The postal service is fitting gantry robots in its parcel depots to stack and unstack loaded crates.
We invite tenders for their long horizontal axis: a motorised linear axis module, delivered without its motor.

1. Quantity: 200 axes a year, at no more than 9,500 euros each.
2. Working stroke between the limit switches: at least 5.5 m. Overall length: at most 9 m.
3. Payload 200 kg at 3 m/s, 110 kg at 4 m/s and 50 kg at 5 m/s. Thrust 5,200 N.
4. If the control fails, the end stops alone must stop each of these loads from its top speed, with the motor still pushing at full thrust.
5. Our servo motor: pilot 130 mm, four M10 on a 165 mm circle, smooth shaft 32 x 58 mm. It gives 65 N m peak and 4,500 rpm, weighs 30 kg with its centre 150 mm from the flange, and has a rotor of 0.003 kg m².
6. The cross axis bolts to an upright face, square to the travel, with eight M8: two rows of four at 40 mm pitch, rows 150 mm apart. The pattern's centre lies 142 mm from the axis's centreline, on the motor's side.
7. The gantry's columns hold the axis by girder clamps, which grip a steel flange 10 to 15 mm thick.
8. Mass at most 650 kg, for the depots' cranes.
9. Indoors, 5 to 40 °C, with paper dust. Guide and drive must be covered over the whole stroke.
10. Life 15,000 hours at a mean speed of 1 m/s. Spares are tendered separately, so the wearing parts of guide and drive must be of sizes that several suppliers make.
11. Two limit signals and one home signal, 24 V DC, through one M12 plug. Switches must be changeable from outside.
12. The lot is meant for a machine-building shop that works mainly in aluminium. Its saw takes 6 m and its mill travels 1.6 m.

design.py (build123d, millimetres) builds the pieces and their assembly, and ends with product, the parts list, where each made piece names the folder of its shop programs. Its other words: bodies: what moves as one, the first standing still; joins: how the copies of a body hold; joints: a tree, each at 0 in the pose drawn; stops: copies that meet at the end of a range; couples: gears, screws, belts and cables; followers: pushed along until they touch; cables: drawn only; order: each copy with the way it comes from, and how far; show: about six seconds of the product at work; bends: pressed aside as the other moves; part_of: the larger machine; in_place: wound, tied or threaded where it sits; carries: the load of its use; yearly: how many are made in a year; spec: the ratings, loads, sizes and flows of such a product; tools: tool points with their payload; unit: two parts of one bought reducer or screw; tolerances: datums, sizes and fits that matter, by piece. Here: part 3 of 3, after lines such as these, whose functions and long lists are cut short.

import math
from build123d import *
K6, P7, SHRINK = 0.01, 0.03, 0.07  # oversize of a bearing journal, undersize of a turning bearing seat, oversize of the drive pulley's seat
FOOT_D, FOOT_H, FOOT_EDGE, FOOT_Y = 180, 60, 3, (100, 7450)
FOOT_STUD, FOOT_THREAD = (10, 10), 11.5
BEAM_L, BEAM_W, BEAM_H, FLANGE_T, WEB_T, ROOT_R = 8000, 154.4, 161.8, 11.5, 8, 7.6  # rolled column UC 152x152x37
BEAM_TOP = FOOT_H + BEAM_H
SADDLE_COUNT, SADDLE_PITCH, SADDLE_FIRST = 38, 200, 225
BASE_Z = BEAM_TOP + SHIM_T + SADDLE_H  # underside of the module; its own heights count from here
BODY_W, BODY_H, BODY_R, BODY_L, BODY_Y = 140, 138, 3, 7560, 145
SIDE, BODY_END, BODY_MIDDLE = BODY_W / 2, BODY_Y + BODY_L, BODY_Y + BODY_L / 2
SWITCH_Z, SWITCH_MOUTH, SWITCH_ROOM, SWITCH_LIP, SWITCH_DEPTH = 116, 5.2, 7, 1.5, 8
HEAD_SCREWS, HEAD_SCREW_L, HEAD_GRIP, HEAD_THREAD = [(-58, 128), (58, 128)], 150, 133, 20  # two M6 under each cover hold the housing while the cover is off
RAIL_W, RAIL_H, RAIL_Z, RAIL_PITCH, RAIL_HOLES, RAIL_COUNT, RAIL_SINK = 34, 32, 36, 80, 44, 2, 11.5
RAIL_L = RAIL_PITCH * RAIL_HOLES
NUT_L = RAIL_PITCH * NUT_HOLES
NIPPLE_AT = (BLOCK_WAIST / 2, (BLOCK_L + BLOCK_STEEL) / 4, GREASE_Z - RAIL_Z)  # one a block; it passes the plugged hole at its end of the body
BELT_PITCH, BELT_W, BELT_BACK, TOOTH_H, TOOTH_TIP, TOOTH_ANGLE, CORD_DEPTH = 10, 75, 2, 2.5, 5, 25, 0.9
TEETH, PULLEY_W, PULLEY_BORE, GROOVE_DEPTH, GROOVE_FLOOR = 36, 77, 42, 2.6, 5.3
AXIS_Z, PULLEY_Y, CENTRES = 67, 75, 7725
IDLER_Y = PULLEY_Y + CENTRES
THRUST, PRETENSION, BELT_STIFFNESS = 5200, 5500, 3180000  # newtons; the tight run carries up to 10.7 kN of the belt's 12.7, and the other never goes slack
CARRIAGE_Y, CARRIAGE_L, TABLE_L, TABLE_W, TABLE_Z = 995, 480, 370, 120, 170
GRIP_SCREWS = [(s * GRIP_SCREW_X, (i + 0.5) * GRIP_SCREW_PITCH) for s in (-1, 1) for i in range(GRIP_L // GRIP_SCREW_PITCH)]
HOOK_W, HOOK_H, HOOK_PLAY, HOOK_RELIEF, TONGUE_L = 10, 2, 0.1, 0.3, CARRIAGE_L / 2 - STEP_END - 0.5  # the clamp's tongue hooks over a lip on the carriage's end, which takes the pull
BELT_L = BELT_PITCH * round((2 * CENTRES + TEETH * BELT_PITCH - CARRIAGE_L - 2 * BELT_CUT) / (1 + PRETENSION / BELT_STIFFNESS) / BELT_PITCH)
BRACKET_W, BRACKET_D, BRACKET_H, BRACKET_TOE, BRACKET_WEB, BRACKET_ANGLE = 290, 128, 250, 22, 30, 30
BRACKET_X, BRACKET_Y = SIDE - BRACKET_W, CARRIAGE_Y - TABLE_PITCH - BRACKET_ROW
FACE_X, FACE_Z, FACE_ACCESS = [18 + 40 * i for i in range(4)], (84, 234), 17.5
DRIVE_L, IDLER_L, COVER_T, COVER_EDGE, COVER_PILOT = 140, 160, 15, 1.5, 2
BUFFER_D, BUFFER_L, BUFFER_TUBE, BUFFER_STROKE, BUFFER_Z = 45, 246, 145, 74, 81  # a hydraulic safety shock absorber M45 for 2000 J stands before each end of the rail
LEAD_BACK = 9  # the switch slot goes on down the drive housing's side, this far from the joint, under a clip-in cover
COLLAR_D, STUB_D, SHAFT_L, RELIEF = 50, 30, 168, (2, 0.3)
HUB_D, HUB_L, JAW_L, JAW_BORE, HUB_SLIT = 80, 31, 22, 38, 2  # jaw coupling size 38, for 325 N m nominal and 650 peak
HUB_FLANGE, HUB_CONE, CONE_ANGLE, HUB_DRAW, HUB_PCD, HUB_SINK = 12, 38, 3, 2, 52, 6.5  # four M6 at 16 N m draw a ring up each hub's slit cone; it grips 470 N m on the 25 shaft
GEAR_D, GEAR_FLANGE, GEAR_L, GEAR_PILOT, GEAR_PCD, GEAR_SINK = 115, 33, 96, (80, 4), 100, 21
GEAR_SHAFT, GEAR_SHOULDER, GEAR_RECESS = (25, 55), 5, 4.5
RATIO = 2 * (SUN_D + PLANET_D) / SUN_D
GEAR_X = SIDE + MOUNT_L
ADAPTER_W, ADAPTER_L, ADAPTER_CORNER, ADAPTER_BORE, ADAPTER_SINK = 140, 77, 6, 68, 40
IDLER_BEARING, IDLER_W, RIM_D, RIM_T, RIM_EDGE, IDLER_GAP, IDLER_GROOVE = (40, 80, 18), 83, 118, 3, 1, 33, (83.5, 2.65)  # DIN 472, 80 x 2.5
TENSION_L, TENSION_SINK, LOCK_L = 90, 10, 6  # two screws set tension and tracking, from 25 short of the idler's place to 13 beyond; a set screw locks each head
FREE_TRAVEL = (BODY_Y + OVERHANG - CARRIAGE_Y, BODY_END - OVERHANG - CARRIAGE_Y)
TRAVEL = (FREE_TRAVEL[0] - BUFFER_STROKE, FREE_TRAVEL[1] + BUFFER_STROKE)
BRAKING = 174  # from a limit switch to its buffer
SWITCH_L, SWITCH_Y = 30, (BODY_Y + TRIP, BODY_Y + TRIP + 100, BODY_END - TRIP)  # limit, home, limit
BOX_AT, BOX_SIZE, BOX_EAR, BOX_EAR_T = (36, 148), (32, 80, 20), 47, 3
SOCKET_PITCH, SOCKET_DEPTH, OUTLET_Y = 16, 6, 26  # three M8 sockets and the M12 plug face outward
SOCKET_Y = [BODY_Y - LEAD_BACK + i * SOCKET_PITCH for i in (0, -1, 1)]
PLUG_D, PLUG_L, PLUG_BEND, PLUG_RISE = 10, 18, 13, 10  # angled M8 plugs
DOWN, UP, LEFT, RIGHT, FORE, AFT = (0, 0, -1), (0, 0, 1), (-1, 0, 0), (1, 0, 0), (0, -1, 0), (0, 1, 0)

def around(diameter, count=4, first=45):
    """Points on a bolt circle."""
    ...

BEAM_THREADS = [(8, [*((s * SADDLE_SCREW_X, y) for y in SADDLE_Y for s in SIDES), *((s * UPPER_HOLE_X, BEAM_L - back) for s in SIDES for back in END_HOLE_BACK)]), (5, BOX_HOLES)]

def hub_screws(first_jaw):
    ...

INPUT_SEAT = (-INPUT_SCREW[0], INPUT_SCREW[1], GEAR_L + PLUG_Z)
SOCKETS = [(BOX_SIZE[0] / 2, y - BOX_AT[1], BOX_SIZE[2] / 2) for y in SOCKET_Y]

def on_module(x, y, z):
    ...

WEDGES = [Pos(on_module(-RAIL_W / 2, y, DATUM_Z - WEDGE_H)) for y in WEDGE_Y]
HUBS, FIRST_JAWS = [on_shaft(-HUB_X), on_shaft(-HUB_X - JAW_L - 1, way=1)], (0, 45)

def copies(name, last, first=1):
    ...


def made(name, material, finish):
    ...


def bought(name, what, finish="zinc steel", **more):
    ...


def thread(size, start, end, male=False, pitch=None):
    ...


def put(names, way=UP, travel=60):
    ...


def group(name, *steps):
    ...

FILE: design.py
def lead(switch_y, socket_y, x, aside):
    """A switch's lead: behind the other switches along the slot, then down the drive housing's slot to its plug."""
    begins, y, z = switch_y - SWITCH_L / 2, BODY_Y - LEAD_BACK + aside, SWITCH_Z - aside
    plug = (BOX_AT[0] + BOX_SIZE[0] / 2 + PLUG_BEND, socket_y, BEAM_TOP + BOX_SIZE[2] / 2 + PLUG_RISE - BASE_Z)
    points = [((SIDE - 3, begins, SWITCH_Z), FORE), ((x, begins - 35, z), FORE), ((x, BODY_Y + 40, z), FORE), ((x, y + 8, z), FORE), ((x, y, z - 8), DOWN), ((x, y, 1), DOWN), (plug, DOWN)]
    return {"d": 2.5, "finish": "black rubber", "through": [["frame", list(on_module(*p)), list(way)] for p, way in points]}


def hub(name, bore, first_jaw):
    unit = f"jaw coupling hub size 38, short, with conical clamping ring, 325 N m nominal, bore {bore}"
    threads = [thread(6, (x, y, -HUB_FLANGE - HUB_DRAW), (x, y, -HUB_L)) for x, y in hub_screws(first_jaw)]
    return {**bought(name, unit, NATURAL, material="aluminium 7075-T6"), **bought(f"{name} ring", unit, DARK_SCREW, material="alloy steel 42CrMo4", threads=threads)}


def belt_end(i, way, travel):
    """The clamp is screwed onto the belt's end in the open, slid into the body, and lifted over the carriage's lip."""
    return [group(f"belt end {i}", [f"Belt clamp-{i}"], put(f"Belt plate-{i}", UP, 20), put(copies("Belt plate screw", i * len(GRIP_SCREWS), (i - 1) * len(GRIP_SCREWS) + 1), DOWN, 40)),
            {"put": [f"@belt end {i}"], "path": [[0, 0, HOOK_H + 0.1], [0, way * travel, 0]]}]


STEEL, EXTRUDED, BILLET, SHEET = "structural steel S355", "aluminium 6063-T6", "aluminium 6061-T6", "aluminium 5052-H32"
PAINT, NATURAL, BLACK, DARK_SCREW = "#c9cccd paint", "aluminium", "#17181a anodised", "blackened steel"
BUFFER_UNIT = f"hydraulic safety shock absorber M{BUFFER_D} with rear flange, stroke {BUFFER_STROKE}, 2000 J a stroke, up to 5 m/s, spring return"
GEARBOX_UNIT = "planetary gearbox size 120, 5:1, 300 N m peak"
GEARBOX_COPIES = ["Gearbox flange-1", "Gearbox ring gear-1", "Gearbox output-1", "Gearbox input-1", *copies("Gearbox planet", 3), *copies("Gearbox bearing inner", 3), *copies("Gearbox bearing outer", 3)]
TOOL_POINT = list(on_module(BRACKET_X + sum(FACE_X) / len(FACE_X), BRACKET_Y + BRACKET_D, TABLE_Z + sum(FACE_Z) / 2))  # the middle of the cross axis's bolt pattern

IN_THE_WAVE = ["Carriage-1", *copies("Strip deflector", 2), *copies("Carriage cap", 2), *copies("Sliding bar", 2)]  # they lift the strip and lay it down again
LENGTHS = ["Body-1", "Body extension-1"]
SLOT_COVER = "clip-in slot cover 5.2, cut to length"

product = {
    "name": "Belt-driven linear axis module, size 140, on an I-beam",
    "yearly": 200,
    "part_of": "gantry robot",
    "pieces": {
        **made("Saddle", BILLET, NATURAL), **made("Body clamp", BILLET, NATURAL), **made("Body", EXTRUDED, NATURAL), **made("Body extension", EXTRUDED, NATURAL),
        **made("Nut strip", "mild steel S235", "steel"), **made("Rail wedge", BILLET, NATURAL),
        **made("Carriage", EXTRUDED, NATURAL), **made("Belt clamp", BILLET, NATURAL), **made("Belt plate", STEEL, "zinc steel"), **made("Bracket", EXTRUDED, NATURAL),
        **made("Cap felt", "felt", "black felt"), **made("Side felt", "felt", "black felt"),
        **made("Carriage cap", "PA6-GF30", "black plastic"), **made("Strip deflector", "acetal (POM)", "white plastic"),
        **made("Sliding bar", "acetal (POM)", "black plastic"), **made("Side wiper", "acetal (POM)", "black plastic"),
        **made("Drive housing", EXTRUDED, BLACK), **made("Drive cover", BILLET, BLACK), **made("Idler housing", EXTRUDED, BLACK), **made("Idler cover", BILLET, BLACK),
        **made("Idler side plate", SHEET, BLACK), **made("Strip clamp", SHEET, BLACK), **made("Buffer plate", "alloy steel 42CrMo4", "zinc steel"),
        **made("Drive pulley", BILLET, NATURAL), **made("Drive shaft", "alloy steel 42CrMo4", "steel"), **made("Pulley spacer", "steel C45", "steel"),
        **made("Bearing flange", BILLET, NATURAL), **made("Bearing lid", BILLET, BLACK), **made("Coupling housing", BILLET, BLACK), **made("Motor adapter", BILLET, NATURAL),
        **made("Idler pulley", "steel C45", "steel"), **made("Idler axle", "steel C45", "steel"), **made("Pulley flange", SHEET, NATURAL),
        **bought("Beam", "rolled universal column UC 152x152x37, S355, 8000 long, straightened to 1 mm, drilled, tapped and painted by the stockholder", PAINT, material=STEEL, grams=296000,
                 threads=[*(thread(size, (x, y, BEAM_H), (x, y, BEAM_H - FLANGE_T)) for size, points in BEAM_THREADS for x, y in points), *(thread(FOOT_STUD[0], (0, y, 0), (0, y, FOOT_THREAD)) for y in FOOT_Y)]),
        **bought("Saddle shim", "slotted laminated shim 50 x 30 x 2 for M8, peels in layers of 0.05", NATURAL, material=SHEET),
        **bought("Foot", "rubber-metal foot 180 x 60 with M10 stud", "black rubber", material="rubber NR", grams=2000,
                 threads=[thread(FOOT_STUD[0], (0, 0, FOOT_H), (0, 0, FOOT_H + FOOT_STUD[1]), True)]),
        **bought("Guide rail", f"profile ball rail size 35, {RAIL_L} long, one of a set ground for butting", "steel", material="bearing steel 100Cr6", grams=22200),
        **bought("Runner block", "ball runner block size 35, flanged, long", "steel", material="bearing steel 100Cr6", grams=2200,
                 threads=[thread(6, NIPPLE_AT, (NIPPLE_AT[0] - 8, *NIPPLE_AT[1:]))]),
        **bought("Grease nipple", "funnel grease nipple DIN 3405 M6", material="steel", grams=2, threads=[thread(6, (0, 0, 0), (0, 0, -5), True)]),
        **bought("Belt", f"toothed belt AT10, 75 wide, polyurethane with steel cords, open-ended, {BELT_L} long", "#2b2b2b rubber", material="TPU", grams=6700),
        **bought("Cover strip", "cover strip 68 x 0.15, stainless spring steel, cut to length", "stainless steel", material="stainless spring steel 301", flexible=True),
        **bought("Magnetic strip", "magnetic rubber tape 4.8 x 1.5, self-adhesive", "black rubber", material="rubber", grams=200),
        **bought("Buffer", BUFFER_UNIT, DARK_SCREW, material="steel", grams=1650), **bought("Buffer rod", BUFFER_UNIT, "steel", material="steel", grams=350),
        **bought("Drive bearing inner", "ball bearing 6208-2RS C3", "steel", material="bearing steel 100Cr6", grams=190),
        **bought("Drive bearing outer", "ball bearing 6208-2RS C3", "steel", material="bearing steel 100Cr6", grams=180),
        **bought("Idler bearing inner", "ball bearing 6208-2RS C3", "steel", material="bearing steel 100Cr6", grams=190),
        **bought("Idler bearing outer", "ball bearing 6208-2RS C3", "steel", material="bearing steel 100Cr6", grams=180),
        **bought("Shaft circlip", "circlip DIN 471 40 x 1.75", DARK_SCREW, material="spring steel", flexible=True),
        **bought("Idler circlip", "circlip DIN 472 80 x 2.5", DARK_SCREW, material="spring steel", flexible=True),
        **bought("Bearing shim", "shim ring DIN 988 70 x 90 x 2", "steel", material="steel"),
        **bought("Pulley key", "parallel key DIN 6885 A 12 x 8 x 63", "steel", material="steel C45"),
        **hub("Pulley hub", STUB_D, FIRST_JAWS[0]), **hub("Gearbox hub", GEAR_SHAFT[0], FIRST_JAWS[1]),
        **bought("Coupling spider", "jaw coupling spider size 38, 98 Shore A, 325 N m nominal, 650 N m peak", "red rubber", material="TPU"),
        **bought("Gearbox flange", GEARBOX_UNIT, "steel", material="steel", grams=1700, threads=[thread(10, (x, y, 0), (x, y, 18)) for x, y in around(GEAR_PCD)]),
        **bought("Gearbox ring gear", GEARBOX_UNIT, DARK_SCREW, material="steel", grams=2000, threads=[thread(8, (x, y, GEAR_L), (x, y, GEAR_L - 15)) for x, y in around(GEAR_PCD)]),
        **bought("Gearbox output", GEARBOX_UNIT, "steel", material="steel", grams=920),
        **bought("Gearbox input", GEARBOX_UNIT, "steel", material="steel", grams=1200, threads=[thread(8, (HUB_SLIT / 2, *INPUT_SEAT[1:]), (16, *INPUT_SEAT[1:]))]),
        **bought("Gearbox planet", GEARBOX_UNIT, "steel", material="steel", grams=170),
        **bought("Gearbox bearing inner", GEARBOX_UNIT, "steel", material="steel", grams=80), **bought("Gearbox bearing outer", GEARBOX_UNIT, "steel", material="steel", grams=75),
        **bought("Centring ring", "centring ring 16 x 7", "steel", material="steel"),
        **bought("Grease plug", "push-in plug for a 10 mm hole", "grey rubber", material="TPE"), **bought("Adapter plug", "push-in plug for a 10 mm hole", "grey rubber", material="TPE"),
        **bought("Limit switch", "clip-in Hall slot switch 3 mT, 24 V DC 10 mA, PNP, normally closed, with lead", "black plastic", material="PA6", grams=2),
        **bought("Home switch", "clip-in Hall slot switch 3 mT, 24 V DC 10 mA, PNP, normally open, with lead", "black plastic", material="PA6", grams=2),
        **{name: entry for cover in ("Slot cover", "Short slot cover", "Lead cover") for name, entry in bought(cover, SLOT_COVER, "black plastic", material="PVC", flexible=True).items()},
        **bought("Distributor", "sensor distributor 24 V DC 2 A, three M8 sockets, with M12 plug, 5 pins", "black plastic", material="PA6", grams=80,
                 threads=[thread(8, (x, y, z), (x - SOCKET_DEPTH - 1, y, z), pitch=1) for x, y, z in SOCKETS]),
        **bought("Lead plug", "angled plug M8, 3 pins, keyed, moulded on a switch's lead", "black plastic", material="PA6", grams=5, threads=[thread(8, (0, 0, 0), (0, 0, -SOCKET_DEPTH), True, 1)]),
        **bought("Switch magnet", "bonded neodymium magnet strip 10 x 3, 0.6 T, 300 long", "black plastic", material="PA6", grams=45), **bought("Dowel", "ISO2338 6x20", "steel"),
        **bought("Saddle screw", "ISO4762 M8x35"), **bought("Rail screw", "ISO4762 M8x35", DARK_SCREW), **bought("Flange screw", "ISO4762 M8x35"),
        **bought("Block screw", "ISO4762 M8x25", DARK_SCREW), **bought("Bracket screw", "ISO4762 M10x30"), **bought("Middle bracket screw", "ISO4762 M10x25"),
        **bought("Hub screw", "ISO4762 M6x20", DARK_SCREW), **bought("Wedge screw", "ISO4762 M4x12", DARK_SCREW), **bought("Housing screw", f"ISO4762 M6x{HEAD_SCREW_L}"),
        **bought("Drive tie screw", "ISO4762 M8x160"), **bought("Idler tie screw", "ISO4762 M8x180"), **bought("Adapter screw", "ISO4762 M8x50", DARK_SCREW),
        **bought("Gearbox screw", "ISO4762 M10x80", DARK_SCREW), **bought("Motor clamp screw", "ISO4762 M8x16", DARK_SCREW), **bought("Buffer screw", "ISO4762 M8x25", DARK_SCREW),
        **bought("Tension screw", "socket cap screw DIN 912 M10 x 90, threaded to the head", DARK_SCREW, material="steel", threads=[thread(10, (0, 0, 0), (0, 0, -TENSION_L), True)]),
        **bought("Tension lock screw", f"ISO4026 M5x{LOCK_L}", DARK_SCREW), **bought("Belt plate screw", "ISO4762 M5x25", DARK_SCREW), **bought("Anchor screw", "ISO10642 M8x30", DARK_SCREW),
        **bought("Cap screw", "ISO4762 M5x10"), **bought("Distributor screw", "ISO4017 M5x10"), **bought("Bar screw", "TAPPING 2.9x9.5", DARK_SCREW),
        **bought("Clamp screw", "ISO10642 M8x25"), **bought("Lid screw", "ISO10642 M6x30", DARK_SCREW),
        **bought("Strip clamp screw", "ISO10642 M5x16", DARK_SCREW), **bought("Buffer plate screw", "ISO10642 M5x20"), **bought("Pulley flange screw", "ISO10642 M4x10", DARK_SCREW),
        **bought("Deflector screw", "ISO10642 M4x8", DARK_SCREW), **bought("Wiper screw", "ISO10642 M4x12", DARK_SCREW), **bought("Side plate screw", "ISO10642 M4x10", DARK_SCREW),
    },
    "bodies": {
        "frame": [],
        "carriage": [*IN_THE_WAVE, *copies("Cap felt", 2), *copies("Runner block", 2), *copies("Block screw", 8), *copies("Grease nipple", 2), "Switch magnet-1",
                     *copies("Belt clamp", 2), *copies("Belt plate", 2), *copies("Belt plate screw", 2 * len(GRIP_SCREWS)), *copies("Anchor screw", 4),
                     *copies("Deflector screw", 4), *copies("Cap screw", 4), *copies("Bar screw", 4), *copies("Side felt", 2), *copies("Side wiper", 2), *copies("Wiper screw", 8),
                     "Bracket-1", *copies("Centring ring", 4), *copies("Bracket screw", 4), *copies("Middle bracket screw", 2)],
        "pulley": ["Drive pulley-1", *copies("Pulley flange", 2), *copies("Pulley flange screw", 8), "Drive shaft-1", "Pulley key-1", "Pulley spacer-1", *copies("Drive bearing inner", 2), "Shaft circlip-1",
                   "Pulley hub-1", "Pulley hub ring-1", "Gearbox hub-1", "Gearbox hub ring-1", "Coupling spider-1", *copies("Hub screw", 8), "Gearbox output-1", *copies("Gearbox bearing inner", 2),
                   *copies("Gearbox planet", 3)],  # the planets also spin on their pins
        "input": ["Gearbox input-1", "Motor clamp screw-1", "Gearbox bearing inner-3"],
        "idler": ["Idler pulley-1", *copies("Idler bearing outer", 2), *copies("Idler circlip", 2)],
        **{f"buffer rod {i}": [f"Buffer rod-{i}"] for i in (1, 2)},
    },
    "joins": [
        # Every screw on the carriage, the shafts and the buffers goes in with medium threadlocker.
        *[[dowel, "Body-1", "press"] for dowel in copies("Dowel", 6)], *[[dowel, "Body extension-1", "press"] for dowel in copies("Dowel", 8, 7)],  # m6 in H7 is only a light drive fit; the blind holes shut them in
        *[[plug, length, "press"] for plug, length in zip(copies("Grease plug", 2), LENGTHS)], ["Adapter plug-1", "Motor adapter-1", "press"],
        *[[strip, length, "glue"] for strip in copies("Magnetic strip", 2) for length in LENGTHS], ["Switch magnet-1", "Carriage-1", "glue"],
        *[[f"Cap felt-{i}", f"Carriage cap-{i}", "glue"] for i in (1, 2)],
        ["Limit switch-1", "Body-1", "snap"], ["Home switch-1", "Body-1", "snap"], ["Limit switch-2", "Body extension-1", "snap"], ["Short slot cover-1", "Body-1", "snap"],
        *[["Slot cover-1", length, "snap"] for length in LENGTHS], ["Lead cover-1", "Drive housing-1", "snap"],
        ["Drive pulley-1", "Drive shaft-1", "press"],  # shrunk on: the pulley at 100 C, the shaft from dry ice
        *[[ring, "Drive shaft-1", "press"] for ring in copies("Drive bearing inner", 2)], *[[ring, "Idler pulley-1", "press"] for ring in copies("Idler bearing outer", 2)],
        ["Pulley hub-1", "Drive shaft-1", "clamp"], ["Gearbox hub-1", "Gearbox output-1", "clamp"],
    ],
    "joints": [
        {"name": "travel", "type": "slide", "on": "frame", "moves": "carriage", "at": list(on_module(0, CARRIAGE_Y, AXIS_Z)), "axis": list(AFT), "range": list(TRAVEL)},
        {"name": "pulley", "type": "hinge", "on": "frame", "moves": "pulley", "at": list(on_module(0, PULLEY_Y, AXIS_Z)), "axis": list(LEFT)},
        {"name": "idler", "type": "hinge", "on": "frame", "moves": "idler", "at": list(on_module(0, IDLER_Y, AXIS_Z)), "axis": list(LEFT)},
        {"name": "gearbox input", "type": "hinge", "on": "frame", "moves": "input", "at": list(on_module(-GEAR_X - GEAR_L, PULLEY_Y, AXIS_Z)), "axis": list(LEFT)},
        *[{"name": f"buffer {i}", "type": "slide", "on": "frame", "moves": f"buffer rod {i}", "at": list(on_module(0, y, BUFFER_Z)), "axis": list(way), "range": [0, BUFFER_STROKE]}
          for i, y, way in ((1, BODY_Y + BUFFER_TUBE, FORE), (2, BODY_END - BUFFER_TUBE, AFT))],
    ],
    "stops": [*[{"joint": "travel", "at": end, "between": [f"Belt clamp-{i}", f"Buffer rod-{i}"]} for i, end in enumerate(TRAVEL, 1)],
              *[{"joint": f"buffer {i}", "at": BUFFER_STROKE, "between": [f"Buffer rod-{i}", f"Buffer-{i}"]} for i in (1, 2)]],
    "followers": [{"joint": f"buffer {i}", "between": [f"Buffer rod-{i}", f"Belt clamp-{i}"], "toward": -1} for i in (1, 2)],
    "couples": [
        {"follows": "pulley", "drive": "travel", "ratio": 360 / (TEETH * BELT_PITCH), "between": ["Drive pulley-1", "Belt clamp-1"], "belt": "Belt-1"},
        {"follows": "idler", "drive": "pulley", "between": ["Idler pulley-1", "Drive pulley-1"], "belt": "Belt-1"},
        {"follows": "gearbox input", "drive": "pulley", "ratio": RATIO, "between": ["Gearbox input-1", "Gearbox output-1"], "unit": True},
    ],
    "bends": [["Cover strip-1", piece] for piece in IN_THE_WAVE],  # the strip's wave travels with the carriage, and is drawn standing still
    # One supply rail: 24 V DC, 30 mA, from a fused output in the gantry's cabinet to the distributor's M12 plug (pin 1 plus, pin 3 minus).
    # Each switch has one three-core lead (plus, minus, signal) with its own M8 plug: drive-end limit to pin 2, home to pin 4, idler-end limit to pin 5.
    # The axis has no motor; the servo, its brake, encoder and stop circuit belong to the gantry.
    "cables": [lead(*places) for places in zip(SWITCH_Y, SOCKET_Y, (SIDE - 4, SIDE - 6.5, SIDE - 6.5), (0, -1.5, 1.5))],
    "tools": [{"on": "Bracket-1", "at": TOOL_POINT, "payload_kg": 200}],
    "carries": [{"on": ["Bracket-1"], "newtons": 2000}],
    "order": [
        {"put": ["Beam-1"]}, put(copies("Foot", 2), DOWN, 20), put(copies("Saddle shim", 2 * SADDLE_COUNT)),
        put([*copies("Saddle", SADDLE_COUNT), "Distributor-1"]), put([*copies("Saddle screw", 2 * SADDLE_COUNT), *copies("Distributor screw", 2)]),
        group("body", ["Body-1"], put(copies("Dowel", 2), FORE, 30), put(copies("Dowel", 6, 3), AFT, 30), put("Body extension-1", AFT, 40), put(copies("Dowel", 8, 7), AFT, 30),
              put("Nut strip-2", FORE, 2 * NUT_L + 300), put("Nut strip-1", FORE, NUT_L + 300), put("Nut strip-3", AFT, NUT_L + 200),
              *[put(rail, UP, 120) for rail in copies("Guide rail", RAIL_COUNT)], {"put": copies("Rail wedge", len(WEDGES)), "path": [[0, 0, 50], [10, 0, 0], [0, 0, 80]]},
              put(copies("Wedge screw", len(WEDGES)), UP, 130), put(copies("Rail screw", RAIL_COUNT * RAIL_HOLES), UP, 130), put(copies("Magnetic strip", 2), UP, 20)),
        put("@body"),
        put(copies("Body clamp", SADDLE_COUNT), LEFT, 30), put(copies("Body clamp", 2 * SADDLE_COUNT, SADDLE_COUNT + 1), RIGHT, 30),
        put(copies("Clamp screw", SADDLE_COUNT), LEFT, 40), put(copies("Clamp screw", 2 * SADDLE_COUNT, SADDLE_COUNT + 1), RIGHT, 40),
        group("carriage", ["Carriage-1"], put(copies("Runner block", 2), DOWN), put(copies("Block screw", 8), DOWN), put("Grease nipple-1", LEFT, 30), put("Grease nipple-2", RIGHT, 30),
              put("Switch magnet-1", RIGHT, 30)),
        put("@carriage", FORE, 1200),  # off a plastic mounting rail, butted to the rail's end
        group("drive shaft", ["Drive shaft-1"], put("Pulley key-1", UP, 20)),
        group("pulley", ["Drive pulley-1"], put("Pulley flange-1", LEFT, 20), put("Pulley flange-2", RIGHT, 20), put(copies("Pulley flange screw", 4), LEFT, 20), put(copies("Pulley flange screw", 8, 5), RIGHT, 20)),
        group("drive head", ["Drive housing-1"], put("@pulley", FORE, 140), put("@drive shaft", LEFT, 150), put("Pulley spacer-1", RIGHT, 40),
              put(["Drive bearing inner-1", "Drive bearing outer-1"], LEFT, 70), put(["Drive bearing inner-2", "Drive bearing outer-2"], RIGHT, 40), put("Shaft circlip-1", RIGHT, 20),
              put("Bearing flange-1", RIGHT, 20), put("Bearing lid-1", RIGHT, 20), put(copies("Lid screw", 4), RIGHT, 40),
              put("Bearing shim-1", LEFT, 40), put(["Pulley hub-1", "Pulley hub ring-1"], LEFT, 40), put(copies("Hub screw", 4), LEFT, 60), put("Coupling spider-1", LEFT, 30),
              put("Buffer plate-1", AFT, 20), put(copies("Buffer plate screw", 2), AFT, 30), put(["Buffer-1", "Buffer rod-1"], AFT, 20), put(copies("Buffer screw", 4), AFT, BUFFER_L)),
        group("idler", ["Idler axle-1"], put(["Idler bearing inner-1", "Idler bearing outer-1"], LEFT), put(["Idler bearing inner-2", "Idler bearing outer-2"], RIGHT), put("Idler pulley-1", LEFT, 120),  # warmed to 100 C
              put("Idler circlip-1", LEFT, 40), put("Idler circlip-2", RIGHT, 40)),
        group("idler head", ["Idler housing-1"], put("Buffer plate-2", FORE, 20), put(copies("Buffer plate screw", 4, 3), FORE, 30),
              put(["Buffer-2", "Buffer rod-2"], FORE, 20), put(copies("Buffer screw", 8, 5), FORE, BUFFER_L), put("@idler", AFT, 150)),
        {"put": ["Belt-1"], "in_place": "threaded"},  # through the return channel and round both wheels, while the heads lie loose before the body's ends
        *belt_end(1, -1, CARRIAGE_Y - BODY_Y), put("@drive head", FORE, BUFFER_L + 20), put(copies("Housing screw", 2), FORE, 170),
        *belt_end(2, 1, BODY_END - CARRIAGE_Y), put("@idler head", AFT, BUFFER_L + 20), put(copies("Housing screw", 4, 3), AFT, 190),
        put(copies("Anchor screw", 4), UP, 80),  # with the idler pushed in, and the belt slack
        put(copies("Strip deflector", 2), UP, 40), put(copies("Deflector screw", 4), UP, 40), put("Grease plug-1", LEFT, 20), put("Grease plug-2", RIGHT, 20),
        put("Drive cover-1", FORE, 20), put(copies("Drive tie screw", 4), FORE, 180),
        put("Idler cover-1", AFT, 20), put(copies("Idler tie screw", 4), AFT, 200), put(copies("Tension screw", 2), AFT, 120),  # drawn up until a free metre of belt sounds 56 Hz, which is the pretension
        put("Tension lock screw-1", RIGHT, 20), put("Tension lock screw-2", LEFT, 20),
        put([*copies("Limit switch", 2), "Home switch-1", *copies("Lead plug", 3)], RIGHT, 20), put(["Slot cover-1", "Short slot cover-1", "Lead cover-1"], RIGHT, 20),
        put("Idler side plate-1", LEFT, 20), put("Idler side plate-2", RIGHT, 20), put(copies("Side plate screw", 4), LEFT, 20), put(copies("Side plate screw", 8, 5), RIGHT, 20),
        {"put": ["Cover strip-1"], "in_place": "threaded"},
        put(copies("Strip clamp", 2), UP, 20), put(copies("Strip clamp screw", 8), UP, 30),
        put("Side felt-1", LEFT, 20), put("Side felt-2", RIGHT, 20),
        *[step for i in (1, 2) for step in (group(f"cap {i}", [f"Carriage cap-{i}"], put(f"Sliding bar-{i}", DOWN, 30), put(copies("Bar screw", 2 * i, 2 * i - 1), UP, 20), put(f"Cap felt-{i}", DOWN, 30)),
                                              put(f"@cap {i}", UP, 40))],
        put(copies("Cap screw", 4), UP, 40),
        put("Side wiper-1", LEFT, 20), put("Side wiper-2", RIGHT, 20), put(copies("Wiper screw", 4), LEFT, 20), put(copies("Wiper screw", 8, 5), RIGHT, 20),
        group("gear unit", GEARBOX_COPIES, put("Motor clamp screw-1", DOWN, 40), put("Coupling housing-1", RIGHT, 110), put(copies("Gearbox screw", 4), RIGHT, 110),
              put(["Gearbox hub-1", "Gearbox hub ring-1"], RIGHT, 100), put(copies("Hub screw", 8, 5), RIGHT, 100)),
        put("@gear unit", LEFT, 80), put(copies("Flange screw", 4), LEFT, 50),
        put("Motor adapter-1", LEFT, 80), put(copies("Adapter screw", 4), LEFT, 100), put("Adapter plug-1", DOWN, 20),
        put(copies("Centring ring", 4), UP, 20), put("Bracket-1", UP, 20), put([*copies("Bracket screw", 4), *copies("Middle bracket screw", 2)], UP, BRACKET_H + 30),
    ],
    "show": [{"move": {"travel": FREE_TRAVEL[1] - BRAKING - 20}, "seconds": 2.8}, {"move": {"travel": FREE_TRAVEL[0] + BRAKING + 20}, "seconds": 2.8}, {"move": {"travel": 0}, "seconds": 0.4}],
    "tolerances": {
        "Idler pulley": {"general": "ISO 2768-mK", "datums": [[RIM_D / 2 - 2 * RIM_T, 0, IDLER_W / 2], [0, 0, 0]], "features": [{"at": [0, 0, 0], "d": IDLER_BEARING[1] - P7, "size": "JS6", "ra": 0.8}]},
    },
    "spec": {
        "size": [GEAR_X + GEAR_L + ADAPTER_L + FOOT_D / 2, BEAM_L + COVER_T + DRIVE_L - BODY_Y, BASE_Z + TABLE_Z + BRACKET_H],
        "grams": 580000,
        "volts": 24,
        "mates": [["Motor adapter-1", "PCD 165"]],
        "loads": [{"on": "Bracket-1", "newtons": THRUST, "way": list(AFT), "at": TOOL_POINT}],
    },
}
